# Pneumatic two-jaw parallel gripper with long fingers

**Who and why**
- For builders of loading robots and gantries, who lift round parts out of trays and machines where a gripper's body can't follow.
- 400 a year. Works cost up to €650 with fingers; one-off costs up to €5,000.

**Work**
- Round parts, 60 to 75 mm in diameter, up to 5.4 kg, lying across the fingers.
- Parts up to 62 mm are picked from above; larger ones may be entered endwise.
- Twofold safety against sliding along the part's axis, at friction 0.1 and 6 bar.

**Performance**
- 540 N closing force on each jaw at 6 bar; 13 mm travel a jaw, within 0.15 s.
- Filtered air, 6 bar nominal, 8 bar at most. A check valve in the machine locks the air in if supply fails.

**Room and mass**
- Work axis at least 150 mm below the body; fingers at most 35 mm wide along that axis.
- Body within 170 x 70 mm at any jaw position; mounting face to fingertips at most 300 mm.
- At most 2.3 kg with fingers.

**Must fit**
- Adapter: four screws on 82 x 45 mm, M8 from above or M6 from below; two 12 mm centring sleeves on a diagonal.
- Side mounting: two M6 screws 82 mm apart, with the same sleeves.
- Air through G1/8 fittings, or hoseless through the mounting face.
- The customer's switches: 4 mm round magnetic ones, 22 mm long, or flush inductive M8 x 1 with 1.5 mm range.

**Use and service**
- Signals "open" and "gripped", and doesn't report empty jaws as gripped. Resetting for another part size is allowed.
- Fingers change without realignment.
- Dry loading area with dust; no coolant jets.
- Regreasing on the machine, at most once per million cycles.

## Design

## What long fingers do to the forces

The part weighs 5.4 x 9.81 = 53 N. A notch in each finger holds it by form across the fingers, so only sliding along its own axis depends on friction. With notch flanks at about 30 degrees to the finger, a closing force F on each side gives 2 x 0.1 x F / 0.86 = 0.23 F of friction. Twofold safety needs about 460 N at the notch.

The notch sits far below the jaws, so the grip tries to tilt each jaw in its guide, and the resulting friction eats force. I estimate that 460 N arrives at 6 bar and 640 N at 8 bar, still to be tested. I size the fingers and guides for 640 N.

## One piston and a wedge

Two pistons with racks and a pinion would do the job. Each needs at least 540 / 0.6 = 900 mm², a 34 mm bore. But that makes two pistons, two racks and a pinion, where one piston and one wedge are enough. At 400 a year the cost aim decides for the wedge.

The wedge has two T-shaped wings at 45 degrees, which run in slanted slots in the jaws. Pulled up, it closes them; pushed down, it opens them. Piston and jaws both travel 13 mm. A 30 degree wedge would give more force, but needs 13 / tan 30° = 22.5 mm of piston travel and a taller body.

The valve locks the air in, so I leave out a holding spring.

## An oval cylinder

Each jaw gets half the piston's pull, less friction in the wedge and the guide. At friction 0.1 this leaves (0.9 / 1.1) - 0.1 = 0.72 of it. An oval of 72 x 48 mm, with 2,808 mm² of pulling area, would do for 540 N at the jaw. But it would bring only about 400 N to the notch at 6 bar, and hold the part 1.75 times instead of twice. For 460 N the piston needs 2,808 x 460 / 400 = 3,230 mm².

A round bore would need 66 mm for that, and with 6 mm walls the body would be 78 mm wide, past the 70 mm allowed. An oval of 72 x 57 mm uses the length that the jaws need anyway, and the body stays 69 mm wide.

Less the 14 mm rod, its area is 3,253 mm². At 6 bar that pulls 1,952 N, or 976 N a jaw, and close to the jaw 701 N remains before seal friction. At the notch I expect 400 x 3,253 / 2,808 = 463 N.

The piston carries an X-ring, because an O-ring can roll on the oval's straight sides, and a PTFE guide band that keeps metal off the bore.

## Guiding the jaws

At 8 bar the grip's moment on a jaw is 640 N x 0.197 m = 126 N m. The jaw's flange takes it over about 52 mm, with 2.4 kN at each end. Spread over some 12 mm of the flange's two 4.2 mm edges, that presses with about 24 MPa, and only once the jaws stand still. This calls for a long, hard slide: a ground, case-hardened T-slide in a hard anodised, lapped slot. Rollers would add parts and cost.

Each jaw ends 62 mm from the middle when closed and 75 mm when open. The slot runs to 75.5 mm, so the jaw never loses support. That sets the body's 151 mm.

Clearance is 0.03 mm after coating and lapping, which lets the notch move about 0.1 mm. The price is that each pair of jaws is ground to its own housing.

When one finger meets the work first, the wedge is pushed sideways. Two lugs on it run in upright ways in the housing and share this load with the piston's band.

## Fingers that reach 176 mm

The work axis lies 176 mm below the jaw face. A shank of 20 x 28 mm sees 640 x 158 / 1,867 = 54 MPa under its foot, low for aluminium 7075, whose fatigue strength is about 160 MPa. It bends about 0.6 mm at 8 bar. Steel would bend less, but two such fingers would add about 1 kg and break the mass limit.

The notch is 10 mm deep, and its flanks can centre diameters from 57 to 79 mm. Open tips stand 66 mm apart, enough for a 62 mm part from above.

Two M6 screws hold each finger. The outer one stands free on the foot. The inner one lies inside the shank, so an 11 mm hole from the tip leads to it. It carries at most 113 N m / 31.5 mm = 3.6 kN, against about 6.7 kN of preload at 8 N m. Sleeves of 10 mm locate the finger when it is changed.

## Air past the seals

No piston seal may cross a port. Closing air enters through a crescent at the bore's floor, below the band. Opening air rises beside the bore, crosses inside the rear cover and drops onto the piston. At 130 mm/s the flow through a 3 mm drilling is about 3,407 x 130 / 7.1 = 62 m/s, which is moderate for air. Two plugged M5 ports in the rear cover serve hoseless mounting.

## Signals

Two magnets in the piston face two grooves for the 4 mm switches. For inductive switches, a threaded holder stands above each end of the slot, and each jaw carries an adjustable steel cam.

The left cam signals "open" from 12 mm of travel, the right one "gripped" from 1 mm. Closed on nothing, neither responds. The magnetic switches' cables leave through notches in the rear cover; the hoses start at the front ports.

## Making 400 a year

A casting die would use up the one-off budget and still leave the slot and bore to machine. So the pieces are milled from bar or plate, except the turned sleeves and the laser-cut red cover.

- Housing, piston and fingers: aluminium 7075-T6.
- Rear cover and switch holders: 6061-T6. Red cover: 5052-H32 sheet.
- Wedge and jaws: 16MnCr5, milled soft, hardened, then ground.
- Sleeves: C45. Cams: free-cutting steel.

Seals, guide tape, magnets, plugs and screws are bought.

## Assembly and service

1. With the housing finger side up, the rod seal goes in, and the jaws, each with its cam, slide in from both ends.
2. With the jaws about 23 mm open, the wedge enters from the finger side and draws them in.
3. The red cover shuts the wedge in, and the housing is turned over.
4. The piston goes onto the rod from the rear and is screwed down; the rear cover follows.
5. Switch holders, sleeves and fingers come last.

Grease enters through an M5 port in the front. Cross grooves on the jaws lie 12 mm apart, closer than one full stroke, so at full travel each wipes into the next one's track.

## Check against the brief

- **Diameters 60 to 75 mm, and 62 mm from above:** met.
- **540 N a jaw at 6 bar:** to be tested. I expect about 680 N close to the jaw when greased; at friction 0.17 it falls by a quarter, to about 510 N, and misses. If the test bears that out, the piston needs about 6% more area.
- **Twofold safety along the axis:** not shown yet. The estimate at 6 bar has nothing to spare: 463 x 0.23 / 53 = 2.0. The force at the notch must be measured before release; if less than 460 N arrives, the piston needs more area.
- **Travel 13 mm:** met. **Within 0.15 s:** 0.1 s expected, to be tested.
- **Work axis and finger width:** met, 176 mm and 28 mm.
- **Body and reach:** met, 151 x 69 mm and 263.5 mm. Any further piston area must come from the bore's length.
- **Mass:** about 2.25 kg by estimate, too close to 2.3 kg to call it met. That leaves little to spare, so the first piece is to be weighed; if it is over, the housing or the fingers must lose metal.
- **8 bar:** to be tested; each rear cover screw carries about 680 N, little for an M5.
- **Adapter, side mounting, air and switches:** met. An inductive switch longer than about 35 mm stands past the mounting face, so the adapter must leave it room.
- **Signals:** met with a reset. As delivered, "gripped" covers 60 to 68 mm; larger work needs the cam moved. A switch set too close can report empty jaws as gripped. The setting instructions therefore end each setting with the jaws closed on nothing, the switch screwed back until it stays off, and a trial that it still responds to the smallest part.
- **Finger change:** sleeves with 0.02 mm of play locate them; repeatability to be tested.
- **Dust:** to be tested. The slot has no wipers; purge air through the front port can help.
- **Regreasing:** on the machine, met; the interval, expected at 1.5 million cycles, is to be tested.
- **Cost:** not costed; the works cost against €650 and the one-off costs against €5,000 must be worked out before release. The single piston, bar stock and bought seals serve it.

Without locked-in air the gripper lets go, so the machine's valve is part of its safety.

design.py (build123d, millimetres) builds the pieces and their assembly, and ends with product, the parts list, where each made piece names the folder of its shop programs. Its other words: bodies: what moves as one, the first standing still; joins: how the copies of a body hold; joints: a tree, each at 0 in the pose drawn; flexible: thin and springy; stops: copies that meet at the end of a range; loops: pins that close a linkage; order: each copy with the way it comes from, and how far; show: about six seconds of the product at work; stands: false if it is held, hung or bolted down; mounted: what a wall, door or bench holds; along: threaded on before the wire is fixed; in_place: wound, tied or threaded where it sits; carries: the load of its use; yearly: how many are made in a year; spec: the ratings, loads, sizes and flows of such a product; aside: pushed off its place meanwhile; drives: what moves each axis; tools: tool points with their payload.

FILE: design.py
import math

from build123d import *


# A pneumatic two-jaw parallel gripper, hanging fingers down, jaws closed. An oval piston moves a wedge hook, whose
# slanted T-wings run in the two base jaws. Heights count from the housing's finger side, lengths from its middle.

# Threads: major diameter, pitch, tap drill
M3, M5, M6, M8 = (3, 0.5, 2.5), (5, 0.8, 4.2), (6, 1, 5), (8, 1.25, 6.8)
M8_FINE = (8, 1, 7)
G1_8 = (9.728, 0.907, 8.8)  # ISO 228 pipe thread
LEAD = 0.3  # lead-in chamfer of seats and spigots

# Ratings
STROKE = 13  # of the piston and of each jaw
BAR, MOST_BAR = 6, 8
GRIP_FORCE = 540  # N on each base jaw, closing at 6 bar; greased (friction 0.1) the drive gives 680
VEE_FORCE = 640  # N that friction in the guide leaves at the vees of the long fingers at 8 bar; 460 at 6 bar
PAYLOAD = 5.4  # kg; the vees hold it by their form across the fingers, and along its axis by friction, twice at 6 bar

# Housing: guide block and cylinder block
LENGTH, WIDTH, HEIGHT = 151, 69, 62
GUIDE_H = 35
BEVEL, BEVEL_ANGLE, BEVEL_R = 5, 30, 5  # upright corners of the guide block
GUIDE_EDGE = 1  # chamfer round the finger side
BLOCK_L, BLOCK_R = 100, 6.5
BLOCK_W = WIDTH + 0.2  # its corner rounds run out in the side faces
SHOULDER_R = 8

# T-slot and base jaws
SLOT_W, SLOT_NECK = 30, 20.6
SLOT_LIP, SLOT_FLOOR = 11.5, 26.5
SLOT_MOUTH = 0.7  # chamfer at both ends
GUIDE_PLAY = 0.07  # 0.03 is left once the slot is hard anodised and lapped; each pair of jaws is ground to its gauged slot
JAW_NECK, JAW_EDGE = 19.4, 0.5
ROOT_R = 0.5  # in the loaded corners of hardened pieces
JAW_IN, JAW_PAD, JAW_OUT = 0.5, 22.5, 62
JAW_NOSE, JAW_NOSE_R = 1.5, 3  # blunts the flange where the slanted end meets its sliding face
JAW_END_R = 1  # rounds the outer end, on which the fingers' moment bears
JAW_FACE = -1.5  # the finger face stands out of the housing
JAW_STEP = 2  # the inner end runs under the red cover
JAW_W, JAW_LOW, JAW_TOP = SLOT_W - GUIDE_PLAY, SLOT_LIP + GUIDE_PLAY / 2, SLOT_FLOOR - GUIDE_PLAY / 2
JAW_SCREW_X, JAW_SCREW_PITCH = 54.5, 24
JAW_SCREWS = [(JAW_SCREW_X - JAW_SCREW_PITCH, 0), (JAW_SCREW_X, 0)]
JAW_THREAD = 13.5

# Grease grooves of the jaws: the cross grooves lie closer than one stroke, and two feeders join those on top to the wedge's room
GREASE_D, GREASE_DEPTH, FEEDER_DEPTH = 2.5, 0.5, 0.4
GREASE_X, GREASE_PITCH, FEEDER_Y = 18, 12, 10
GREASE_XS = [GREASE_X + n * GREASE_PITCH for n in range(4)]
GREASE_TOP, GREASE_LOW = (7, 13), (12, 16)  # from and to, across the flange's top and underside

# Switch cams: one slides in a keyhole slot in each jaw's top, and its set screw jacks it against the slot's lips.
# It is clamped through the holder's thread; the switch (flush, 1.5 mm of range) then goes down onto the cam, and one turn back.
CAM_MOUTH = 8
CAM_MOUTH_END, CAM_MOUTH_R, CAM_MOUTH_Z = 36.5, 3.5, 24
CAM_SLOT_D, CAM_SLOT_Z, CAM_SLOT_END = 10, 22, 38.5
CAM_D, CAM_L, CAM_TOP, CAM_FLANK, CAM_SCREW = 9.8, 5, 4, 30, 8
CAM_TRIPS = (STROKE - 1, 1)  # stroke at which each signal starts: left "open"; right "gripped", for work of 60 to 68 mm
CAM_LEAD = 1  # the switch responds while the cam's edge is still so far from its axis

# Wedge hook
WEDGE_ANGLE = 45  # between its wings and the rod
WEDGE_H, WEDGE_Z = 11, 15
WEDGE_L, HUB_W, WING_W, WEB_W = 64, 18, 12, 5
HOOK_X = 16  # where the closing face meets the wedge's underside
WING_T, LIP_T = 5, 4  # the wing, and the jaw's lips behind it
WING_EDGE = 0.8  # leads the wing into the jaw's slot and clears its radii
HOOK_PLAY, HUB_GAP = 0.04, 0.8
HOOK_SLOT_W, HOOK_SLOT_NECK, HOOK_SLOT_R = WING_W + 0.4, WEB_W + 1.2, 1  # in the jaw
JAW_WAIT = 23  # the wings' tips find the slots of jaws that stand so far open, give or take 1
ROD_D, ROD_PLAY, ROD_ROOT_R, ROD_THREAD = 14, 0.04, 1, 13
ROD_LEAD, ROD_LEAD_ANGLE = 1, 30

# When one finger meets the work first, the wedge's two lugs in their ways and the piston's guide band take the side load
WAY_T, WAY_W, WAY_R, WAY_LEAD = 12, 48, 4.5, 0.5  # upright ways across the T-slot
LUG_T, LUG_W, LUG_H, LUG_R = WAY_T - 0.09, WAY_W - 2 * WAY_R, 9.5, 1  # 0.05 of play is left after hard anodising
BAND_W, BAND_T, BAND_GAP = 3.2, 1.5, 2
BAND_GROOVE_W, BAND_GLAND = BAND_W + 0.1, BAND_T + 0.06

# Cylinder and piston
BORE_L, BORE_W = 72, 57  # oval, polished to Ra 0.2 after hard anodising
BORE_LEAD, BORE_LEAD_ANGLE = 1.5, 20  # eases the seals in
PARTITION = 4
BORE_FLOOR = SLOT_FLOOR + PARTITION
PISTON_T, PISTON_BOSS, PISTON_BOSS_D, PISTON_PLAY, PISTON_LAND = 9.7, 0.5, 32, 0.4, 1
PISTON_Z = BORE_FLOOR + STROKE
PISTON_TOP = PISTON_Z + PISTON_T
PISTON_RECESS_D, PISTON_RECESS, ROD_SEAT, PISTON_HOLE = 23, 3.5, 2.5, 6.4
ROD_L = PISTON_Z + PISTON_RECESS + ROD_SEAT - WEDGE_Z - WEDGE_H
PISTON_CORD, PISTON_GROOVE_W, PISTON_GLAND = 2.62, 3, 2.3  # gland of an X-ring, which can't roll on the oval's straights, 12% squeeze
BAND_Z, RING_Z = PISTON_BOSS + PISTON_LAND + BAND_GROOVE_W / 2, PISTON_T - PISTON_LAND - PISTON_GROOVE_W / 2  # on the piston; the band enters the bore first
MAGNET_D, MAGNET_H, MAGNET_Y, MAGNET_GLUE = 5, 3, -22.5, 0.1  # in the piston's underside
SEAL_RING_D, SEAL_RING_WEB, SEAL_RING_T, SEAL_LIP_D, SEAL_LIP = 11, 8.25, 1, 6.7, 0.15  # bonded seal M6

# Boss on the partition, with the standard groove of a pneumatic seal and wiper ring 14 x 18.5 x 4; the rod touches only the ring
GLAND_D, GLAND_TOP, ROD_HOLE = 22, BORE_FLOOR + 3, 14.5
ROD_GROOVE_D, ROD_GROOVE_W, ROD_GROOVE_Z, ROD_MOUTH, ROD_SEAL_H = 18.5, 4.5, SLOT_FLOOR + 1, 16.5, 4

# Rear cover, let into the mounting face
COVER_L, COVER_T, COVER_PLAY = 67, 5, 0.1
COVER_Z = HEIGHT - COVER_T
EAR_L, EAR_W, EAR_R = 95, 29, 5  # ears for its screws
COVER_SCREWS = [(sx * 40.5, sy * 7.5) for sx in (-1, 1) for sy in (-1, 1)]
COVER_THREAD = 8.2
SPIGOT_H, SPIGOT_PLAY = COVER_Z - PISTON_TOP, 0.15
COVER_CORD, COVER_GROOVE_W, COVER_GLAND, COVER_LAND = 1.5, 2, 1.15, 1  # O-ring gland, 22% squeeze
SPIGOT_RIM, SPIGOT_DISH = 4, 0.5  # the rim stops the piston, the dish spreads the air over it
HEAD_ROOM_D, HEAD_ROOM = 14, 5  # over the piston screw
NOTCH_W, NOTCH_DEPTH = 4.5, 4.8  # for the switches and their cables

# Red cover
LID_L, LID_W, LID_R, LID_T = 43, 56, 6, 2.5
LID_SUNK, LID_PLAY, LID_THREAD = 1.5, 0.4, 7
LID_SCREWS = [(sx * 15.5, sy * 22.5) for sx in (-1, 1) for sy in (-1, 1)]

# Mounting: M8 from above or M6 from the finger side on 82 x 45, and M6 through the side
MOUNT_X, MOUNT_Y = 41, 22.5
MOUNTS = [(sx * MOUNT_X, sy * MOUNT_Y) for sx in (-1, 1) for sy in (-1, 1)]
MOUNT_BORE_D = 10.5
MOUNT_BORE, MOUNT_THREAD = 40, 16
BODY_SLEEVES = [(-MOUNT_X, -MOUNT_Y), (MOUNT_X, MOUNT_Y)]
CROSS_Z, CROSS_BORE_D = 32, 13
CROSS_D, CROSS_BORE = 6.8, 18  # the screw's head sits past the upright hole

# Centring sleeves in H7 seats: outside, bore, length
BODY_SLEEVE, JAW_SLEEVE = (12, 8.4, 5), (10, 6.6, 5.8)
BODY_SEAT, JAW_SEAT = 3, 3
SLEEVE_PLAY = 0.02

# Air: the left port opens the jaws, the right one closes them
PORT_X, PORT_Z = 31, 47  # G1/8
PORT_THREAD, PORT_DEPTH = 7.5, 10.5  # for fittings with a stud of 6
DUCT_X, DUCT_Y, DUCT_D = 28.5, -26, 3  # upright drillings behind the ports, up to the rear cover
DUCTS = [(-DUCT_X, DUCT_Y), (DUCT_X, DUCT_Y)]
DUCT_ENDS = [PORT_Z - 1, BORE_FLOOR + 0.5]
DUCT_CORD, DUCT_SEAT_D, DUCT_SEAT = 1, 7, 0.75  # O-ring seat, 25% squeeze
INLET_D, INLET_H, INLET_REACH = 16, 1.5, 5.5  # crescent from the bore's floor to the right drilling, below the band and the seal
# The opening air goes through the rear cover, so that no seal passes a hole: up a riser, along an undercut, down a well
RISER_D, RISER_H = 4, 3
UNDERCUT_D, UNDERCUT = 20, (-21.5, -18.9)
WELL_D, WELL = 22, (-16.3, -12)
HOSELESS = [(-24, 10), DUCTS[1]]  # M5 ports in the rear cover
PURGE_Z = 13  # plugged M5 port for grease or purge air, which opens into the front way

# C-slots for 4 mm round magnetic switches, 22 long with a side cable: set for closed jaws, they end under the mounting face
GROOVE_X, GROOVE_END, GROOVE_W = 13, 13.5, 2.5
GROOVE_D, GROOVE_Y = 4.2, -32

# Holders above the ends of the slot: an M8 x 1 inductive switch screws in, and its own nut locks it
HOLDER_L, HOLDER_W, HOLDER_H, HOLDER_R, HOLDER_EDGE = 16.5, 24, 15, 3, 1
HOLDER_X = BLOCK_L / 2 - 1
HOLDER_SEAT_W, HOLDER_SEAT_TOP, HOLDER_SEAT_R = 39, 54, 4.5
HOLDER_SCREW_Y, HOLDER_SCREW_Z, HOLDER_BORE_D = 7.5, 43.5, 6
HOLDER_HOLE, HOLDER_BORE, HOLDER_THREAD = 3.4, 5, 5.5
SWITCH_X, SWITCH_D = 57.5, 8.5
END_HOLE_Z = 30  # M3, for a dust cover
END_THREAD = 6

# Fingers: depths count from the face that sits on the jaw
FINGER_IN, FINGER_EDGE = 20, 0.8
SHANK_T, SHANK_W, SHANK_LEAN, COVE_R = 20, 28, 2, 3
FOOT_W, FOOT_T, FOOT_R = 20, 18, 10
VEE_AT, VEE_DEPTH, VEE_FLANK, VEE_R = 154, 10, 17, 10  # the vees centre round work of 60 to 76 mm; over 64 it enters endwise, not between the tips
FINGER_L, VEE_FLAT = 200, 10  # with the lower flank and the tip
RELIEF_D, RELIEF_X, RELIEF_H = 36, 49, 3  # seat of the outer screw, cut from the side by a disc cutter
FINGER_HOLE, KEY_HOLE = 6.8, 11  # the key hole runs from the tip to the inner screw and leaves two lands in the vee
LONG_GRIP = 78  # the inner screw is a long one, since a drill reaches 12 diameters from the tip

# Clearance hole and head diameter of the countersunk screws, ISO 10642
SINK_M3, SINK_M5 = (3.4, 6.72), (5.5, 11.2)

HANG = FINGER_L - JAW_FACE  # the housing's finger side above the fingertips

UP, DOWN, FRONT, BACK = (0, 0, 1), (0, 0, -1), (0, -1, 0), (0, 1, 0)
ON = (Align.CENTER, Align.CENTER, Align.MIN)
UNDER = (Align.CENTER, Align.CENTER, Align.MAX)
SIN, COS = math.sin(math.radians(WEDGE_ANGLE)), math.cos(math.radians(WEDGE_ANGLE))
LEAN = math.tan(math.radians(SHANK_LEAN))


def level(spots, z):
    return [(x, y, z) for x, y in spots]


def pair(x, y, z):
    return [(-x, y, z), (x, y, z)]


def hole(mouths, out, d, depth, lead=0.0, point=False):
    """Holes in a face that looks along out, with a chamfer at the mouth or a drill's point at the end."""
    with Locations(*[Plane(mouth, z_dir=out) for mouth in mouths]):
        Cylinder(d / 2, depth, align=UNDER, mode=Mode.SUBTRACT)
        if lead:
            Cone(d / 2, d / 2 + lead, lead, align=UNDER, mode=Mode.SUBTRACT)
        if point:
            with Locations((0, 0, -depth)):
                Cone(0, d / 2, 0.3 * d, align=UNDER, mode=Mode.SUBTRACT)


def drilled(thread, depth):
    """Depth of the tap drill under a blind thread."""
    return depth + 2.5 * thread[1]


def tapped(mouths, out, thread, depth):
    hole(mouths, out, thread[2], drilled(thread, depth), point=True)
    hole(mouths, out, thread[0], depth)


def rounded(corners):
    """A sketch through corners (x, y, radius)."""
    with BuildSketch() as outline:
        Polygon(*[c[:2] for c in corners], align=None)
        for x, y, r in corners:
            if r:
                fillet(outline.vertices().sort_by_distance((x, y, 0))[0], r)
    return outline.sketch


def quartered(corners):
    """The corners of one quarter, anticlockwise, mirrored into all four."""
    half = corners + [(-x, y, r) for x, y, r in corners[::-1]]
    return half + [(-x, -y, r) for x, y, r in half]


def guide_outline():
    run = BEVEL / math.tan(math.radians(BEVEL_ANGLE))
    return quartered([(LENGTH / 2, WIDTH / 2 - BEVEL, BEVEL_R), (LENGTH / 2 - run, WIDTH / 2, BEVEL_R)])


def cover_outline(play=0.0, width=WIDTH):
    return quartered([(EAR_L / 2 + play, EAR_W / 2 + play, EAR_R + play), (COVER_L / 2 + play, EAR_W / 2 + play, EAR_R - play), (COVER_L / 2 + play, width / 2, 0)])


def slot_section(width, neck, low, lip, top):
    """The T of the guide, across and up."""
    half = [(neck / 2, low), (neck / 2, lip), (width / 2, lip), (width / 2, top)]
    return half + [(-y, z) for y, z in half[::-1]]


def inlet_centre():
    """The middle of the crescent that reaches from the bore's round end toward the right drilling."""
    end = Vector((BORE_L - BORE_W) / 2, 0)
    spot = end + (Vector(DUCT_X, DUCT_Y) - end).normalized() * (BORE_W / 2 + INLET_REACH - INLET_D / 2)
    return spot.X, spot.Y


def oval_groove(z, width, gland):
    """A groove round a piston or spigot, its floor so far from the bore's wall."""
    with BuildSketch(Plane.XY.offset(z), mode=Mode.PRIVATE) as ring:
        SlotOverall(BORE_L + 2, BORE_W + 2)
        SlotOverall(BORE_L - 2 * gland, BORE_W - 2 * gland, mode=Mode.SUBTRACT)
    extrude(ring.sketch, width / 2, both=True, mode=Mode.SUBTRACT)


def grease_runs(top):
    """Start, end and depth of each grease groove in the flange's top or underside."""
    across, xs = (GREASE_TOP, GREASE_XS[1:]) if top else (GREASE_LOW, GREASE_XS)
    feeders = [((GREASE_X, side * FEEDER_Y), (xs[-1], side * FEEDER_Y), FEEDER_DEPTH) for side in (-1, 1) if top]
    return [((x, side * across[0]), (x, side * across[1]), GREASE_DEPTH) for side in (-1, 1) for x in xs] + feeders


def ball_groove(start, end):
    """The room of a round-bottomed grease groove between two points."""
    run = Vector(end) - Vector(start)
    with BuildPart() as groove:
        with BuildSketch(Plane(Vector(start) + run / 2, x_dir=run, z_dir=run.cross(Vector(UP)))):
            SlotCenterToCenter(run.length, GREASE_D)
            split(bisect_by=Plane.XZ)
        revolve(axis=Axis(start, run))
    return groove.part


def cam_flank(z):
    """Half the cam's width, z above its axis, where its flank is straight."""
    return (CAM_D / 2 - z * math.sin(math.radians(CAM_FLANK))) / math.cos(math.radians(CAM_FLANK))


def cam_axis():
    """Its height, with the flanks pressed against the slot's lips."""
    lip = math.sqrt(CAM_SLOT_D ** 2 - CAM_MOUTH ** 2) / 2
    return CAM_SLOT_Z + (CAM_MOUTH / 2 - cam_flank(lip)) / math.tan(math.radians(CAM_FLANK))


def hook_plane(z):
    """The closing face of the right wing, for a wedge whose underside is at z: x runs up the slope, z points inward."""
    return Plane((HOOK_X, 0, z), x_dir=(SIN, 0, COS), z_dir=(-COS, 0, SIN))


def nose_end():
    """How far up the jaw's slanted end its flange is cut back."""
    return (JAW_LOW - WEDGE_Z - LIP_T * SIN) / COS + JAW_NOSE


def shank_x(depth):
    """The shank's inner face; it leans inward and meets the web's face where the vee starts."""
    return FINGER_IN + (VEE_AT - depth) * LEAN


def shank_outline():
    floor, flat_end = FINGER_IN + VEE_DEPTH, VEE_AT + VEE_FLANK + VEE_FLAT
    return [(shank_x(0), 0, 0), (FINGER_IN, -VEE_AT, 0), (floor, -VEE_AT - VEE_FLANK, VEE_R), (floor, -flat_end, VEE_R), (FINGER_IN, -flat_end - VEE_FLANK, 0),
            (FINGER_IN, -FINGER_L, 0), (shank_x(FINGER_L) + SHANK_T, -FINGER_L, 0), (shank_x(0) + SHANK_T, 0, 0)]


def foot_outline():
    """The foot, and the web that runs down the inside of the shank."""
    return [(FINGER_IN, 0, 0), (FINGER_IN, -VEE_AT, 0), (shank_x(VEE_AT) + SHANK_T, -VEE_AT, 0), (shank_x(FOOT_T) + SHANK_T, -FOOT_T, FOOT_R), (JAW_OUT, -FOOT_T, 0), (JAW_OUT, 0, 0)]


def holder_outline():
    return [(HOLDER_W / 2, 0, 0), (HOLDER_W / 2, HOLDER_H, HOLDER_R), (-HOLDER_W / 2, HOLDER_H, HOLDER_R), (-HOLDER_W / 2, 0, 0)]


def make_housing():
    with BuildPart() as housing:
        # Cylinder block on its shoulders, trimmed to the guide block's outline
        Box(LENGTH + 20, WIDTH + 4 * SHOULDER_R, GUIDE_H, align=ON)
        with BuildSketch(Plane.XY.offset(GUIDE_H)):
            RectangleRounded(BLOCK_L, BLOCK_W, BLOCK_R)
        extrude(amount=HEIGHT - GUIDE_H)
        fillet(housing.faces().filter_by(Plane.XY).sort_by(Axis.Z)[1].inner_wires()[0].edges(), SHOULDER_R)
        extrude(rounded(guide_outline()), HEIGHT, mode=Mode.INTERSECT)
        chamfer(housing.faces().sort_by(Axis.Z)[0].edges(), GUIDE_EDGE)

        # T-slot with chamfered mouths, and the recess of the red cover
        with BuildSketch(Plane.YZ):
            Polygon(*slot_section(SLOT_W, SLOT_NECK, -1, SLOT_LIP, SLOT_FLOOR), align=None)
        extrude(amount=LENGTH, both=True, mode=Mode.SUBTRACT)
        for side in (-1, 1):
            for inward, flare in ((0, SLOT_MOUTH), (SLOT_MOUTH, 0)):
                with BuildSketch(Plane.YZ.offset(side * (LENGTH / 2 - inward))):
                    Polygon(*slot_section(SLOT_W + 2 * flare, SLOT_NECK + 2 * flare, -1, SLOT_LIP - flare, SLOT_FLOOR + flare), align=None)
            loft(ruled=True, mode=Mode.SUBTRACT)
        with BuildSketch():
            RectangleRounded(LID_L + 2 * LID_PLAY, LID_W + 2 * LID_PLAY, LID_R + LID_PLAY)
        extrude(amount=LID_SUNK, mode=Mode.SUBTRACT)
        tapped(level(LID_SCREWS, LID_SUNK), DOWN, M3, LID_THREAD)

        # Ways of the wedge's lugs, with their lead-in
        with BuildSketch():
            RectangleRounded(WAY_T, WAY_W, WAY_R)
        extrude(amount=SLOT_FLOOR, mode=Mode.SUBTRACT)
        with BuildSketch(Plane.XY.offset(LID_SUNK + WAY_LEAD)):
            RectangleRounded(WAY_T, WAY_W, WAY_R)
        extrude(amount=-WAY_LEAD, taper=-45, mode=Mode.SUBTRACT)

        # Recess of the rear cover, oval bore, boss and groove of the rod seal
        extrude(Plane.XY.offset(COVER_Z) * rounded(cover_outline(COVER_PLAY, WIDTH + 2)), COVER_T, mode=Mode.SUBTRACT)
        with BuildSketch(Plane.XY.offset(BORE_FLOOR)):
            SlotOverall(BORE_L, BORE_W)
        extrude(amount=COVER_Z - BORE_FLOOR, mode=Mode.SUBTRACT)
        with BuildSketch(Plane.XY.offset(COVER_Z - BORE_LEAD)):
            SlotOverall(BORE_L, BORE_W)
        extrude(amount=BORE_LEAD, taper=-BORE_LEAD_ANGLE, mode=Mode.SUBTRACT)
        with Locations((0, 0, BORE_FLOOR)):
            Cylinder(GLAND_D / 2, GLAND_TOP - BORE_FLOOR, align=ON)
        hole([(0, 0, SLOT_FLOOR)], DOWN, ROD_HOLE, GLAND_TOP - SLOT_FLOOR)
        hole([(0, 0, SLOT_FLOOR)], DOWN, ROD_MOUTH, ROD_GROOVE_Z - SLOT_FLOOR, LEAD)
        hole([(0, 0, ROD_GROOVE_Z)], DOWN, ROD_GROOVE_D, ROD_GROOVE_W)
        tapped(level(COVER_SCREWS, COVER_Z), UP, M5, COVER_THREAD)

        # Air: ports, upright drillings with their O-ring seats, crescent into the bore, purge port
        hole(pair(PORT_X, -WIDTH / 2, PORT_Z), FRONT, G1_8[2], PORT_DEPTH)
        hole(pair(PORT_X, -WIDTH / 2, PORT_Z), FRONT, G1_8[0], PORT_THREAD)
        hole(level(DUCTS, COVER_Z), UP, DUCT_SEAT_D, DUCT_SEAT)
        for mouth, end in zip(level(DUCTS, COVER_Z), DUCT_ENDS):
            hole([mouth], UP, DUCT_D, COVER_Z - end, point=True)
        with Locations((*inlet_centre(), BORE_FLOOR)):
            Cylinder(INLET_D / 2, INLET_H, align=ON, mode=Mode.SUBTRACT)
        hole([(0, -WIDTH / 2, PURGE_Z)], FRONT, M5[0], (WIDTH - WAY_W) / 2 + WAY_R)

        # Mounting holes, upright and across
        hole(level(MOUNTS, 0), DOWN, MOUNT_BORE_D, MOUNT_BORE)
        hole(level(MOUNTS, HEIGHT), UP, M8[2], HEIGHT - MOUNT_BORE)
        hole(level(MOUNTS, HEIGHT), UP, M8[0], MOUNT_THREAD)
        hole(level(BODY_SLEEVES, HEIGHT), UP, BODY_SLEEVE[0], BODY_SEAT, LEAD)
        hole(pair(MOUNT_X, -WIDTH / 2, CROSS_Z), FRONT, CROSS_D, WIDTH)
        hole(pair(MOUNT_X, -WIDTH / 2, CROSS_Z), FRONT, CROSS_BORE_D, CROSS_BORE)
        hole(pair(MOUNT_X, WIDTH / 2, CROSS_Z), BACK, BODY_SLEEVE[0], BODY_SEAT, LEAD)

        # C-slots for the magnetic switches
        hole(pair(GROOVE_X, GROOVE_Y, COVER_Z), UP, GROOVE_D, COVER_Z - GROOVE_END - GROOVE_W, point=True)
        with BuildSketch(Plane.XZ.offset(-GROOVE_Y)):
            with Locations(*[(side * GROOVE_X, (GROOVE_END + HEIGHT) / 2) for side in (-1, 1)]):
                SlotOverall(HEIGHT - GROOVE_END, GROOVE_W, rotation=90)
        extrude(amount=WIDTH / 2 + GROOVE_Y, mode=Mode.SUBTRACT)

        # Both ends: seat and threads of the switch holder, the switch's hole, thread for a dust cover
        for side in (-1, 1):
            out = (side, 0, 0)
            with BuildSketch(Plane.YZ.offset(side * HOLDER_X)):
                with Locations((0, (GUIDE_H + HOLDER_SEAT_TOP) / 2)):
                    RectangleRounded(HOLDER_SEAT_W, HOLDER_SEAT_TOP - GUIDE_H, HOLDER_SEAT_R)
            extrude(amount=side * 2 * SHOULDER_R, mode=Mode.SUBTRACT)
            tapped([(side * HOLDER_X, y, HOLDER_SCREW_Z) for y in (-HOLDER_SCREW_Y, HOLDER_SCREW_Y)], out, M3, HOLDER_THREAD)
            tapped([(side * LENGTH / 2, 0, END_HOLE_Z)], out, M3, END_THREAD)
        hole(pair(SWITCH_X, 0, GUIDE_H), UP, SWITCH_D, GUIDE_H - SLOT_FLOOR)
    return housing.part


def make_rear_cover():
    """The origin lies in the face that sits on the housing; the spigot points down."""
    with BuildPart() as cover:
        with BuildSketch():
            SlotOverall(BORE_L - SPIGOT_PLAY, BORE_W - SPIGOT_PLAY)
        extrude(amount=-SPIGOT_H)
        chamfer(cover.faces().sort_by(Axis.Z)[0].edges(), LEAD)
        oval_groove(-COVER_LAND - COVER_GROOVE_W / 2, COVER_GROOVE_W, COVER_GLAND)
        with BuildSketch(Plane.XY.offset(-SPIGOT_H)):
            SlotOverall(BORE_L - 2 * SPIGOT_RIM, BORE_W - 2 * SPIGOT_RIM)
        extrude(amount=SPIGOT_DISH, mode=Mode.SUBTRACT)
        extrude(rounded(cover_outline()), COVER_T)
        with BuildSketch():
            with Locations(*[(side * GROOVE_X, -WIDTH / 2) for side in (-1, 1)]):
                SlotOverall(2 * NOTCH_DEPTH, NOTCH_W, rotation=90)
        extrude(amount=COVER_T, mode=Mode.SUBTRACT)
        hole([(0, 0, -SPIGOT_H)], DOWN, HEAD_ROOM_D, HEAD_ROOM)
        hole(level(COVER_SCREWS, COVER_T), UP, SINK_M5[0], COVER_T, (SINK_M5[1] - SINK_M5[0]) / 2)
        hole(level(HOSELESS, COVER_T), UP, M5[0], COVER_T + SPIGOT_H)
        # Way of the opening air
        hole(level(DUCTS[:1], 0), DOWN, RISER_D, RISER_H)
        hole([(*WELL, -SPIGOT_H)], DOWN, WELL_D, SPIGOT_H + RISER_H)
        with BuildSketch(Plane.XY.offset(RISER_H)):
            SlotCenterPoint((Vector(WELL) + Vector(UNDERCUT)) / 2, UNDERCUT, UNDERCUT_D)
        extrude(amount=-INLET_H, mode=Mode.SUBTRACT)
    return cover.part


def make_red_cover():
    """The origin lies in its outer face."""
    with BuildPart() as cover:
        with BuildSketch():
            RectangleRounded(LID_L, LID_W, LID_R)
        extrude(amount=LID_T)
        hole(level(LID_SCREWS, 0), DOWN, SINK_M3[0], LID_T, (SINK_M3[1] - SINK_M3[0]) / 2)
    return cover.part


def make_piston():
    """The boss underneath meets the partition, so that the air reaches the rest of that face."""
    with BuildPart() as piston:
        with BuildSketch(Plane.XY.offset(PISTON_BOSS)):
            SlotOverall(BORE_L - PISTON_PLAY, BORE_W - PISTON_PLAY)
        extrude(amount=PISTON_T - PISTON_BOSS)
        chamfer(piston.faces().filter_by(Plane.XY).edges(), LEAD)
        oval_groove(BAND_Z, BAND_GROOVE_W, BAND_GLAND)
        oval_groove(RING_Z, PISTON_GROOVE_W, PISTON_GLAND)
        Cylinder(PISTON_BOSS_D / 2, PISTON_BOSS, align=ON)
        hole([(0, 0, 0)], DOWN, PISTON_RECESS_D, PISTON_RECESS)
        hole([(0, 0, PISTON_RECESS)], DOWN, ROD_D, ROD_SEAT, LEAD)
        hole([(0, 0, 0)], DOWN, PISTON_HOLE, PISTON_T)
        hole(pair(GROOVE_X, MAGNET_Y, PISTON_BOSS), DOWN, MAGNET_D + MAGNET_GLUE, MAGNET_H)
    return piston.part


def make_wedge():
    """The origin lies in its underside."""
    def roots(plane, height):
        return [e for f in wedge.faces().filter_by(plane) if abs(abs(f.center().dot(plane.z_dir)) - height) < 0.01 for w in f.inner_wires() for e in w.edges()]

    hook, rod = hook_plane(0), (ROD_D - ROD_PLAY) / 2
    with BuildPart() as wedge:
        Box(WEDGE_L, HUB_W, WEDGE_H, align=ON)
        split(bisect_by=hook.offset(-WING_T), keep=Keep.TOP)
        # Each flank: a groove for the jaw's lip, and the wing narrowed to fit the jaw's slot
        for side in (-1, 1):
            with BuildSketch(Plane(hook.origin, x_dir=hook.z_dir, z_dir=hook.x_dir)):
                with Locations(((LIP_T + HUB_GAP) / 2, side * (WEB_W + HUB_W) / 2)):
                    RectangleRounded(LIP_T + HUB_GAP, HUB_W, ROOT_R)
            extrude(amount=WEDGE_L / 2, both=True, mode=Mode.SUBTRACT)
            with BuildSketch(hook):
                with Locations((0, side * (WING_W + HUB_W) / 2)):
                    Rectangle(WEDGE_L, HUB_W)
            extrude(amount=-2 * WING_T, mode=Mode.SUBTRACT)
        chamfer(wedge.faces().filter_by(Plane.XZ).sort_by(Axis.X)[-2:].edges(), WING_EDGE)
        split(bisect_by=Plane.YZ, keep=Keep.TOP)
        mirror(about=Plane.YZ)
        # Guide lugs
        with BuildSketch(Plane.XZ):
            with Locations((0, WEDGE_H / 2)):
                RectangleRounded(LUG_T, LUG_H, LUG_R)
        extrude(amount=LUG_W / 2, both=True)
        fillet(roots(Plane.XZ, HUB_W / 2), ROOT_R)
        # Rod with its lead-in
        with Locations((0, 0, WEDGE_H)):
            Cylinder(rod, ROD_L - ROD_LEAD, align=ON)
        with Locations((0, 0, WEDGE_H + ROD_L)):
            Cone(rod, rod - ROD_LEAD * math.tan(math.radians(ROD_LEAD_ANGLE)), ROD_LEAD, align=UNDER)
        fillet(roots(Plane.XY, WEDGE_H), ROD_ROOT_R)
        tapped([(0, 0, WEDGE_H + ROD_L)], UP, M6, ROD_THREAD)
    return wedge.part


def make_base_jaw():
    """The right jaw, closed."""
    hook = hook_plane(WEDGE_Z)
    with BuildPart() as mouth:
        with BuildSketch(Plane.XY.offset(CAM_MOUTH_Z)):
            with Locations((CAM_MOUTH_END, 0)):
                RectangleRounded(JAW_OUT, CAM_MOUTH, CAM_MOUTH_R, align=(Align.MIN, Align.CENTER))
        extrude(amount=CAM_MOUTH)
        fillet(mouth.faces().sort_by(Axis.Z)[0].edges(), ROOT_R)
    with BuildPart() as keyhole:
        with Locations(Plane.YZ.offset(CAM_SLOT_END) * Pos(0, CAM_SLOT_Z)):
            Cylinder(CAM_SLOT_D / 2, JAW_OUT, align=ON)
        fillet(keyhole.faces().sort_by(Axis.X)[0].edges(), ROOT_R)
    grooves = [ball_groove((*start, face + out * (GREASE_D / 2 - depth)), (*end, face + out * (GREASE_D / 2 - depth)))
               for face, out in ((JAW_TOP, 1), (JAW_LOW, -1)) for start, end, depth in grease_runs(out > 0)]
    with BuildPart() as jaw:
        with BuildSketch(Plane.YZ.offset(JAW_IN)) as section:
            Polygon(*slot_section(JAW_W, JAW_NECK, JAW_FACE, JAW_LOW, JAW_TOP), align=None)
            fillet([v for v in section.vertices() if abs(v.X) < SLOT_NECK / 2 and v.Y > 0], ROOT_R)
        extrude(amount=JAW_OUT - JAW_IN)
        fillet(jaw.faces().sort_by(Axis.X)[-1].edges().sort_by(Axis.Z)[1:], JAW_END_R)
        with BuildSketch(Plane.YZ):
            with Locations(*[(side * JAW_W / 2, z) for side in (-1, 1) for z in (JAW_LOW, JAW_TOP)]):
                RegularPolygon(JAW_EDGE, 4)
        extrude(amount=JAW_OUT, mode=Mode.SUBTRACT)
        with BuildSketch(Plane.XZ):
            with Locations((0, JAW_STEP - SLOT_LIP / 2)):
                RectangleRounded(2 * JAW_PAD, SLOT_LIP, ROOT_R)
        extrude(amount=SLOT_W / 2, both=True, mode=Mode.SUBTRACT)
        # Slanted end with the T-slot for the wedge's wing
        split(bisect_by=hook.offset(LIP_T), keep=Keep.BOTTOM)
        with BuildSketch(Plane(hook.offset(-WING_T / 2).origin, x_dir=hook.z_dir, z_dir=hook.x_dir)):
            RectangleRounded(WING_T + HOOK_PLAY, HOOK_SLOT_W, HOOK_SLOT_R)
            Rectangle(WING_T + LIP_T, HOOK_SLOT_NECK, align=(Align.MIN, Align.CENTER))
        extrude(amount=JAW_OUT, both=True, mode=Mode.SUBTRACT)
        with BuildSketch(hook.offset(LIP_T)):
            with Locations(*[(nose_end() - SLOT_W / 2, side * (JAW_NECK + ROOT_R + SLOT_W) / 2) for side in (-1, 1)]):
                RectangleRounded(SLOT_W, SLOT_W, JAW_NOSE_R)
        extrude(amount=-2 * JAW_NOSE, mode=Mode.SUBTRACT)
        tapped(level(JAW_SCREWS, JAW_FACE), DOWN, M6, JAW_THREAD)
        hole(level(JAW_SCREWS, JAW_FACE), DOWN, JAW_SLEEVE[0], JAW_SEAT, LEAD)
        # Slot of the switch cam, and the grease grooves
        for room in (mouth.part, keyhole.part, *grooves):
            add(room, mode=Mode.SUBTRACT)
    return jaw.part


def make_switch_cam():
    """The origin lies on its axis, half way along."""
    foot = CAM_D / 2 * math.sin(math.radians(CAM_FLANK))
    with BuildPart() as cam:
        with BuildSketch(Plane.YZ):
            with BuildLine():
                Polyline((cam_flank(foot), foot), (cam_flank(CAM_TOP), CAM_TOP), (-cam_flank(CAM_TOP), CAM_TOP), (-cam_flank(foot), foot))
                ThreePointArc((-cam_flank(foot), foot), (0, -CAM_D / 2), (cam_flank(foot), foot))
            make_face()
        extrude(amount=CAM_L / 2, both=True)
        hole([(0, 0, CAM_TOP)], UP, M3[0], CAM_D)
    return cam.part


def make_finger():
    """The right finger; z = 0 is the face that sits on the jaw."""
    def side_edges(part):
        return [e for e in part.faces().filter_by(Plane.XZ).edges() if e.center().Z < -1]

    with BuildPart() as shank:
        extrude(Plane.XZ * rounded(shank_outline()), SHANK_W / 2, both=True)
        chamfer(side_edges(shank), FINGER_EDGE)
    with BuildPart() as coves:
        with BuildSketch() as section:
            with Locations((shank_x(0) + SHANK_T / 2, 0)):
                Rectangle(SHANK_T + 2 * COVE_R, FOOT_W + 2 * COVE_R)
                with GridLocations(SHANK_T + 2 * COVE_R, FOOT_W + 2 * COVE_R, 2, 2):
                    Circle(COVE_R, mode=Mode.SUBTRACT)
        extrude(amount=math.hypot(VEE_AT, VEE_AT * LEAN), dir=Vector(-LEAN, 0, -1).normalized())
        extrude(Plane.XZ * rounded(foot_outline()), SHANK_W / 2, both=True, mode=Mode.INTERSECT)
    with BuildPart() as finger:
        extrude(Plane.XZ * rounded(foot_outline()), FOOT_W / 2, both=True)
        chamfer([e for e in side_edges(finger) if e.center().X > shank_x(0) + SHANK_T], FINGER_EDGE)
        add([coves.part, shank.part])
        # The web's chamfers run on as far as the vee
        with BuildSketch():
            with Locations((FINGER_IN, -FOOT_W / 2), (FINGER_IN, FOOT_W / 2)):
                RegularPolygon(FINGER_EDGE, 4)
        extrude(amount=-VEE_AT - VEE_FLANK, mode=Mode.SUBTRACT)
        hole([(RELIEF_X + RELIEF_D / 2, 0, -FOOT_T)], UP, RELIEF_D, RELIEF_H)
        hole(level(JAW_SCREWS[:1], 0), UP, FINGER_HOLE, LONG_GRIP)
        hole(level(JAW_SCREWS[1:], 0), UP, FINGER_HOLE, FOOT_T)
        hole(level(JAW_SCREWS, 0), UP, JAW_SLEEVE[0], JAW_SEAT, LEAD)
        hole(level(JAW_SCREWS[:1], -FINGER_L), DOWN, KEY_HOLE, FINGER_L - LONG_GRIP)
    return finger.part


def make_switch_holder():
    """The origin lies in the edge where it meets the housing's end face and shoulder."""
    switch, screws = SWITCH_X - HOLDER_X, [(HOLDER_L, y, HOLDER_SCREW_Z - GUIDE_H) for y in (-HOLDER_SCREW_Y, HOLDER_SCREW_Y)]
    with BuildPart() as holder:
        extrude(Plane.YZ * rounded(holder_outline()), HOLDER_L)
        chamfer([e for e in holder.faces().sort_by(Axis.X)[-1].edges() if e.center().Z > 1], HOLDER_EDGE)
        hole([(switch, 0, HOLDER_H)], UP, M8_FINE[0], HOLDER_H)
        hole(screws, (1, 0, 0), HOLDER_HOLE, HOLDER_L)
        hole(screws, (1, 0, 0), HOLDER_BORE_D, HOLDER_BORE)
    return holder.part


def sleeve(outside, bore, length):
    with BuildPart() as ring:
        Cylinder(outside / 2, length, align=ON)
        chamfer(ring.edges().filter_by(GeomType.CIRCLE), LEAD)
        hole([(0, 0, length)], UP, bore, length)
    return ring.part


def make_jaw_sleeve():
    return sleeve(JAW_SLEEVE[0] - SLEEVE_PLAY, *JAW_SLEEVE[1:])


def make_body_sleeve():
    return sleeve(BODY_SLEEVE[0] - SLEEVE_PLAY, *BODY_SLEEVE[1:])


# Standard parts


def make_oval_ring(gland, cord, lobes=False):
    """An O-ring, or with lobes an X-ring, that lies in an oval gland, squeezed between its floor and the bore."""
    with BuildPart() as ring:
        with BuildSketch(mode=Mode.PRIVATE) as oval:
            SlotOverall(BORE_L - gland, BORE_W - gland)
        with BuildSketch(Plane.XZ):
            with Locations(((BORE_L - gland) / 2, 0)):
                Circle(cord / 2 - lobes * cord / 8)
                if lobes:
                    with GridLocations(0.56 * cord, 0.56 * cord, 2, 2):
                        Circle(0.22 * cord)
        sweep(path=oval.sketch.wire())
    return ring.part


def make_guide_band():
    """Tape, laid round the piston with its gap at the back."""
    with BuildPart() as band:
        with BuildSketch():
            SlotOverall(BORE_L - 2 * (BAND_GLAND - BAND_T), BORE_W - 2 * (BAND_GLAND - BAND_T))
            SlotOverall(BORE_L - 2 * BAND_GLAND, BORE_W - 2 * BAND_GLAND, mode=Mode.SUBTRACT)
            Rectangle(BAND_GAP, BORE_W, align=(Align.CENTER, Align.MIN), mode=Mode.SUBTRACT)
        extrude(amount=BAND_W / 2, both=True)
    return band.part


def make_rod_seal():
    """Its heel stands on z = 0, with the wiper lip beside it; the two sealing lips open upward."""
    r, out, h = ROD_D / 2, ROD_GROOVE_D / 2, ROD_SEAL_H
    with BuildPart() as seal:
        with BuildSketch(Plane.XZ):
            Polygon((r - 0.2, 0), (r + 0.6, 0.4), (r + 0.9, 0), (out - 0.1, 0), (out + 0.25, h - 0.5), (out - 0.5, h), ((r + out) / 2, h - 1.6),
                    (r + 0.5, h), (r - 0.3, h - 0.5), (r + 0.3, h / 3), align=None)
        revolve(axis=Axis.Z)
    return seal.part


def make_o_ring(bore, cord):
    with BuildPart() as ring:
        Torus((bore + cord) / 2, cord / 2)
    return ring.part


def screw(outline, key, socket):
    """Turned from its half outline, which starts in the middle of the head; socket is the depth of the hexagon."""
    with BuildPart() as part:
        with BuildSketch(Plane.XZ):
            Polygon(*outline, align=None)
        revolve(axis=Axis.Z)
        with BuildSketch(Plane.XY.offset(outline[0][1])):
            RegularPolygon(key / 2, 6, major_radius=False)
        extrude(amount=-socket, mode=Mode.SUBTRACT)
    return part.part


def shank_points(d, length):
    return [(d / 2, 0.1 * d - length), (0.4 * d, -length), (0, -length)]


def make_cap_screw(d, length, head, key):
    return screw([(0, d), (0.45 * head, d), (head / 2, 0.9 * d), (head / 2, 0), (d / 2, 0), *shank_points(d, length)], key, 0.55 * d)


def make_countersunk_screw(d, length, head, key):
    return screw([(0, 0), (head / 2, 0), (d / 2, (d - head) / 2), *shank_points(d, length)], key, 0.44 * d)


def make_set_screw(d, length, key):
    return screw([(0, 0), (d / 2, 0), *shank_points(d, length)], key, 0.4 * length)


def make_button_screw():
    return screw([(0, 3.3), (2.4, 3.3), (3.8, 2.4), (4.75, 1.3), (5.25, 0.5), (5.25, 0), (3, 0), *shank_points(6, 16)], 4, 2)


def make_magnet():
    with BuildPart() as magnet:
        Cylinder(MAGNET_D / 2, MAGNET_H, align=ON)
        chamfer(magnet.edges().filter_by(GeomType.CIRCLE), 0.15)
    return magnet.part


def make_bonded_seal_ring():
    with BuildPart() as ring:
        with BuildSketch():
            Circle(SEAL_RING_D / 2)
            Circle(SEAL_RING_WEB / 2, mode=Mode.SUBTRACT)
        extrude(amount=SEAL_RING_T)
    return ring.part


def make_bonded_seal_lip():
    r, w, t = SEAL_LIP_D / 2, SEAL_RING_WEB / 2 - 0.01, SEAL_RING_T
    near, far = r + 0.25 * (w - r), r + 0.5 * (w - r)
    with BuildPart() as lip:
        with BuildSketch(Plane.XZ):
            Polygon((r, 0.3 * t), (near, -SEAL_LIP), (far, -SEAL_LIP), (w, 0), (w, t), (far, t + SEAL_LIP), (near, t + SEAL_LIP), (r, 0.7 * t), align=None)
        revolve(axis=Axis.Z)
    return lip.part


def at(x, y, z):
    """A point of the gripper, as it hangs."""
    return [x, y, HANG + z]


def place(x, y, z):
    return Pos(*at(x, y, z))

SIDES = [Rot(0, 0, 180), Rot(0, 0, 0)]  # left, right
HEAD_DOWN = Rot(180, 0, 0)
CAM_XS = [SWITCH_X - CAM_LEAD - trip - CAM_L / 2 for trip in CAM_TRIPS]
CAM_SCREW_Z = CAM_SLOT_Z - math.sqrt(CAM_SLOT_D ** 2 - (0.8 * M3[0]) ** 2) / 2 + CAM_SCREW  # its tip bears on the slot's floor

if __name__ == "__main__":
    jaw, finger, holder = make_base_jaw(), make_finger(), make_switch_holder()
    jaw_sleeve, body_sleeve, magnet = make_jaw_sleeve(), make_body_sleeve(), make_magnet()
    duct_ring = make_o_ring(DUCT_SEAT_D - 2 * DUCT_CORD, DUCT_CORD)
    plug, cam, cam_screw = make_set_screw(5, 5, 2.5), make_switch_cam(), make_set_screw(3, CAM_SCREW, 1.5)
    lid_screw, cover_screw = make_countersunk_screw(3, 8, SINK_M3[1], 2), make_countersunk_screw(5, 12, SINK_M5[1], 3)
    foot_screw, long_screw, holder_screw = make_cap_screw(6, 30, 10, 5), make_cap_screw(6, 90, 10, 5), make_cap_screw(3, 16, 5.5, 2.5)
    assembly = Compound(children=[
        place(0, 0, 0) * make_housing(),  # Housing-1
        place(0, 0, ROD_GROOVE_Z) * make_rod_seal(),  # Rod seal-1
        place(0, 0, WEDGE_Z) * make_wedge(),  # Wedge hook-1
        place(0, 0, PISTON_Z) * make_piston(),  # Piston-1
        place(0, 0, PISTON_Z + RING_Z) * make_oval_ring(PISTON_GLAND, PISTON_CORD, lobes=True),  # Piston seal-1
        place(0, 0, PISTON_Z + BAND_Z) * make_guide_band(),  # Guide band-1
        *[place(*spot) * magnet for spot in pair(GROOVE_X, MAGNET_Y, PISTON_Z + PISTON_BOSS)],  # Magnet
        place(0, 0, PISTON_TOP) * make_bonded_seal_ring(),  # Bonded seal ring-1
        place(0, 0, PISTON_TOP) * make_bonded_seal_lip(),  # Bonded seal lip-1
        place(0, 0, PISTON_TOP + SEAL_RING_T) * make_button_screw(),  # Piston screw-1
        place(0, 0, COVER_Z) * make_rear_cover(),  # Rear cover-1
        place(0, 0, COVER_Z - COVER_LAND - COVER_GROOVE_W / 2) * make_oval_ring(COVER_GLAND, COVER_CORD),  # Cover seal-1
        *[place(x, y, COVER_Z - DUCT_SEAT / 2) * duct_ring for x, y in DUCTS],  # Passage seal
        *[place(x, y, HEIGHT) * plug for x, y in HOSELESS],  # Port plug
        place(0, -WIDTH / 2, PURGE_Z) * Rot(90, 0, 0) * plug,  # Port plug-3
        *[place(x, y, HEIGHT) * cover_screw for x, y in COVER_SCREWS],  # Rear cover screw
        place(0, 0, LID_SUNK - LID_T) * make_red_cover(),  # Red cover-1
        *[place(x, y, LID_SUNK - LID_T) * HEAD_DOWN * lid_screw for x, y in LID_SCREWS],  # Red cover screw
        *[side * place(HOLDER_X, 0, GUIDE_H) * holder for side in SIDES],  # Switch holder
        *[side * place(HOLDER_X + HOLDER_L - HOLDER_BORE, y, HOLDER_SCREW_Z) * Rot(0, 90, 0) * holder_screw for side in SIDES for y in (-HOLDER_SCREW_Y, HOLDER_SCREW_Y)],  # Holder screw
        *[place(x, y, HEIGHT - BODY_SEAT) * body_sleeve for x, y in BODY_SLEEVES],  # Body sleeve
        *[side * place(0, 0, 0) * jaw for side in SIDES],  # Base jaw
        *[side * place(x, 0, cam_axis()) * cam for side, x in zip(SIDES, CAM_XS)],  # Switch cam
        *[side * place(x, 0, CAM_SCREW_Z) * cam_screw for side, x in zip(SIDES, CAM_XS)],  # Cam screw
        *[side * place(x, y, JAW_FACE - JAW_SLEEVE[2] / 2) * jaw_sleeve for side in SIDES for x, y in JAW_SCREWS],  # Jaw sleeve
        *[side * place(0, 0, JAW_FACE) * finger for side in SIDES],  # Finger
        *[side * place(*JAW_SCREWS[0], JAW_FACE - LONG_GRIP) * HEAD_DOWN * long_screw for side in SIDES],  # Long finger screw
        *[side * place(*JAW_SCREWS[1], JAW_FACE - FOOT_T) * HEAD_DOWN * foot_screw for side in SIDES],  # Foot screw
    ])


def copies(name, count):
    return [f"{name}-{n + 1}" for n in range(count)]


def jaw_body(n):
    return [f"Base jaw-{n}", f"Switch cam-{n}", f"Cam screw-{n}", f"Finger-{n}", f"Jaw sleeve-{2 * n - 1}", f"Jaw sleeve-{2 * n}", f"Long finger screw-{n}", f"Foot screw-{n}"]


def jaw_steps(n, out):
    return [{"group": f"jaw {n}", "steps": [{"put": [f"Base jaw-{n}"]}, {"put": [f"Switch cam-{n}"], "from": out, "travel": 30}, {"put": [f"Cam screw-{n}"], "from": UP, "travel": 12}]},
            {"put": [f"@jaw {n}"], "from": out, "travel": 80}]


PUSH_AREA = math.pi * BORE_W ** 2 / 4 + (BORE_L - BORE_W) * BORE_W
PULL_AREA = PUSH_AREA - math.pi * ROD_D ** 2 / 4
JAW_STROKE = round(STROKE * SIN / COS, 1)
GRIP_Z = JAW_FACE - VEE_AT - VEE_FLANK - VEE_FLAT / 2
BONDED_SEAL = "bonded seal M6, 6.7 x 11 x 1, nitrile, 400 bar"

product = {
    "name": "Pneumatic parallel gripper, size 125",
    "yearly": 400,
    "pieces": {
        "Housing": {"folder": "housing", "material": "aluminium 7075-T6", "finish": "#4b4b49 anodised aluminium"},
        "Rear cover": {"folder": "rear_cover", "material": "aluminium 6061-T6", "finish": "#958d68 anodised aluminium"},
        "Red cover": {"folder": "red_cover", "material": "aluminium 5052-H32", "finish": "#9a3640 anodised aluminium"},
        "Piston": {"folder": "piston", "material": "aluminium 7075-T6", "finish": "anodised aluminium"},
        "Wedge hook": {"folder": "wedge_hook", "material": "case-hardening steel 16MnCr5", "finish": "chrome"},
        "Base jaw": {"folder": "base_jaw", "material": "case-hardening steel 16MnCr5", "finish": "#8e8e8c steel"},
        "Finger": {"folder": "finger", "material": "aluminium 7075-T6", "finish": "#8c806a anodised aluminium"},
        "Switch holder": {"folder": "switch_holder", "material": "aluminium 6061-T6", "finish": "#626262 anodised aluminium"},
        "Switch cam": {"folder": "switch_cam", "material": "free-cutting steel 11SMnPb30", "finish": "blackened steel"},
        "Jaw sleeve": {"folder": "jaw_sleeve", "material": "steel C45", "finish": "steel"},
        "Body sleeve": {"folder": "body_sleeve", "material": "steel C45", "finish": "steel"},
        "Piston seal": {"bought": "X-ring 59.99 x 2.62, NBR 70", "material": "rubber NBR", "finish": "black rubber", "grams": 1.3},
        "Guide band": {"bought": "guide tape 3.2 x 1.5, carbon-filled PTFE, 15 MPa", "material": "PTFE", "finish": "dark grey plastic", "grams": 2.0, "flexible": True},
        "Cover seal": {"bought": "O-ring 63 x 1.5, NBR 70", "material": "rubber NBR", "finish": "black rubber", "grams": 0.4},
        "Rod seal": {"bought": "pneumatic rod seal with wiper lip 14 x 18.5 x 4, NBR 80, 10 bar", "material": "rubber NBR", "finish": "black rubber", "grams": 0.5},
        "Passage seal": {"bought": "ORING 5x1", "material": "rubber NBR"},
        "Bonded seal ring": {"bought": BONDED_SEAL, "material": "zinc steel", "finish": "zinc steel", "grams": 0.32},
        "Bonded seal lip": {"bought": BONDED_SEAL, "material": "rubber NBR", "finish": "black", "grams": 0.023},
        "Magnet": {"bought": "MAGNET 5x3"},
        "Piston screw": {"bought": "ISO7380 M6x16"},
        "Port plug": {"bought": "ISO4026 M5x5", "finish": "stainless steel"},
        "Cam screw": {"bought": "ISO4026 M3x8", "finish": "blackened steel"},
        "Rear cover screw": {"bought": "ISO10642 M5x12", "finish": "stainless steel"},
        "Red cover screw": {"bought": "ISO10642 M3x8", "finish": "#70706c steel"},
        "Holder screw": {"bought": "ISO4762 M3x16", "finish": "blackened steel"},
        # The finger screws are of class A4-80, tightened to 8 N m
        "Long finger screw": {"bought": "ISO4762 M6x90", "finish": "stainless steel"},
        "Foot screw": {"bought": "ISO4762 M6x30", "finish": "stainless steel"},
    },
    "bodies": {
        "housing": ["Housing-1"],
        "piston": ["Piston-1", "Wedge hook-1", "Piston seal-1", "Guide band-1", "Piston screw-1", "Bonded seal ring-1", "Bonded seal lip-1", *copies("Magnet", 2)],
        "left jaw": jaw_body(1),
        "right jaw": jaw_body(2),
    },
    "joins": [
        *[[name, "Piston-1", "glue"] for name in copies("Magnet", 2)],
        *[[name, "Housing-1", "rests"] for name in copies("Body sleeve", 2)],  # the machine's adapter plate shuts them in
        ["Piston screw-1", "Wedge hook-1", "glue"],
        *[[name, "Rear cover-1", "glue"] for name in copies("Port plug", 2)],
        *[[name, "Housing-1", "glue"] for name in ["Port plug-3", *copies("Rear cover screw", 4), *copies("Red cover screw", 4), *copies("Holder screw", 4)]],
        *[[f"{name}-{n}", f"Base jaw-{n}", "glue"] for name in ("Long finger screw", "Foot screw") for n in (1, 2)],
    ],
    "joints": [
        {"name": "piston", "type": "slide", "on": "housing", "moves": "piston", "at": at(0, 0, BORE_FLOOR), "axis": [0, 0, -1], "range": [0, STROKE]},
        {"name": "left jaw", "type": "slide", "on": "housing", "moves": "left jaw", "at": at(-MOUNT_X, 0, (SLOT_LIP + SLOT_FLOOR) / 2), "axis": [-1, 0, 0], "range": [0, JAW_STROKE]},
        {"name": "right jaw", "type": "slide", "on": "housing", "moves": "right jaw", "at": at(MOUNT_X, 0, (SLOT_LIP + SLOT_FLOOR) / 2), "axis": [1, 0, 0], "range": [0, JAW_STROKE]},
    ],
    "stops": [{"joint": "piston", "at": 0, "between": ["Piston-1", "Rear cover-1"]},
              {"joint": "piston", "at": STROKE, "between": ["Piston-1", "Housing-1"]}],
    # Each T-wing slides in its jaw's slanted slot: its outer face opens the jaw, its inner face closes it by the lips.
    "loops": [{"type": "slot", "between": [name, "piston"], "at": at(side * (HOOK_X + WING_T / 2 / COS + WEDGE_H / 2 * SIN / COS), 0, WEDGE_Z + WEDGE_H / 2),
               "axis": [0, 1, 0], "along": [side * SIN, 0, COS]} for name, side in (("left jaw", -1), ("right jaw", 1))],
    # Supply: filtered air of 2.5 to 8 bar from the machine's 5/2 valve, 87 cm3 a double stroke. Left port, left drilling and the
    # rear cover lead above the piston; right port, right drilling and the crescent lead below it.
    # The gripper has no electrics of its own: 24 V switches, fittings and hoses belong to the machine that carries it.
    # The forces are those of closing, before friction; opening gives 5% more.
    "drives": [{"joint": "piston", "by": ["Housing-1", "Piston-1"], "rated": round(PULL_AREA * BAR / 10), "peak": round(PULL_AREA * MOST_BAR / 10), "speed": 130}],
    "tools": [{"on": "Finger-2", "at": at(0, 0, GRIP_Z), "payload_kg": PAYLOAD}],
    "order": [
        {"put": ["Housing-1"]},
        # Bore, rod and seals take a pneumatic seal grease; T-slot, ways, wings and grease grooves take an EP slideway grease with MoS2,
        # which is renewed through the front port every 1.5 million cycles.
        # The housing lies finger side up until the red cover shuts the wedge in.
        {"put": ["Rod seal-1"], "from": DOWN, "travel": 35},
        {"put": ["Port plug-3"], "from": FRONT, "travel": 10},
        *jaw_steps(1, [-1, 0, 0]),
        *jaw_steps(2, [1, 0, 0]),
        # The jaws wait open and loose. The lugs enter their ways, the wings' tips enter the jaws, and from there the wings draw both jaws in.
        {"put": ["Wedge hook-1"], "from": DOWN, "travel": 55,
         "aside": {f"{name}-{n}": [side * JAW_WAIT, 0, 0] for name in ("Base jaw", "Switch cam", "Cam screw") for n, side in ((1, -1), (2, 1))}},
        {"put": ["Red cover-1"], "from": DOWN, "travel": 10},
        {"put": copies("Red cover screw", 4), "from": DOWN, "travel": 12},
        {"group": "piston", "steps": [{"put": ["Piston-1"]}, {"put": copies("Magnet", 2), "from": DOWN, "travel": 10}, {"put": ["Piston seal-1"], "from": UP, "travel": 10},
                                      {"put": ["Guide band-1"], "in_place": "wound"}]},
        {"put": ["@piston"], "from": UP, "travel": 25},
        {"put": ["Bonded seal ring-1", "Bonded seal lip-1"], "from": UP, "travel": 15},
        {"put": ["Piston screw-1"], "from": UP, "travel": 30},
        {"put": copies("Passage seal", 2), "from": UP, "travel": 10},
        {"group": "rear cover", "steps": [{"put": ["Rear cover-1"]}, {"put": ["Cover seal-1"], "from": DOWN, "travel": 10}, {"put": copies("Port plug", 2), "from": UP, "travel": 10}]},
        {"put": ["@rear cover"], "from": UP, "travel": 15},
        {"put": copies("Rear cover screw", 4), "from": UP, "travel": 15},
        {"put": copies("Switch holder", 2)[:1], "from": [-1, 0, 0], "travel": 30},
        {"put": copies("Holder screw", 4)[:2], "from": [-1, 0, 0], "travel": 35},
        {"put": copies("Switch holder", 2)[1:], "from": [1, 0, 0], "travel": 30},
        {"put": copies("Holder screw", 4)[2:], "from": [1, 0, 0], "travel": 35},
        {"put": copies("Body sleeve", 2), "from": UP, "travel": 10},
        {"put": copies("Jaw sleeve", 4), "from": DOWN, "travel": 10},
        {"put": copies("Finger", 2), "from": DOWN, "travel": 10},
        {"put": copies("Foot screw", 2), "from": DOWN, "travel": 215},
        {"put": copies("Long finger screw", 2), "from": DOWN, "travel": 215},
    ],
    "show": [{"move": {"piston": to}, "seconds": seconds} for to, seconds in ((STROKE, 1.2), (2, 1), (2, 0.8), (STROKE, 1), (0, 1), (STROKE, 0.5), (0, 0.5))],
    "stands": False,
    "mounted": ["Housing-1"],
    "carries": [{"on": copies("Finger", 2), "newtons": round(PAYLOAD * 9.81)}],
    "spec": {
        "size": [LENGTH, WIDTH, None],
        "grams": 1590 + 2 * 330,
        "mates": [["Housing-1", "G1/8"], ["Housing-1", "M8"]],
        # Each jaw gets half of the piston's pull
        "work": [{"drive": "piston", "by": "fluid", "out": name, "travel": JAW_STROKE, "newtons": GRIP_FORCE, "rated": round(PULL_AREA * BAR / 10 / 2)} for name in ("left jaw", "right jaw")],
        "loads": [{"on": "Finger-1", "newtons": VEE_FORCE, "way": [-1, 0, 0], "at": at(-FINGER_IN - VEE_DEPTH, 0, GRIP_Z)},
                  {"on": "Finger-2", "newtons": VEE_FORCE, "way": [1, 0, 0], "at": at(FINGER_IN + VEE_DEPTH, 0, GRIP_Z)},
                  {"in": "Housing-1", "bar": MOST_BAR}],
        "flows": [{"of": "air", "bar": BAR, "in": at(-PORT_X, 1 - WIDTH / 2, PORT_Z), "out": at(*WELL, PISTON_TOP + 1), "bore": 1},
                  {"of": "air", "bar": BAR, "in": at(PORT_X, 1 - WIDTH / 2, PORT_Z), "out": at(BORE_W / 2, 0, BORE_FLOOR + 1), "bore": 1}],
    },
}
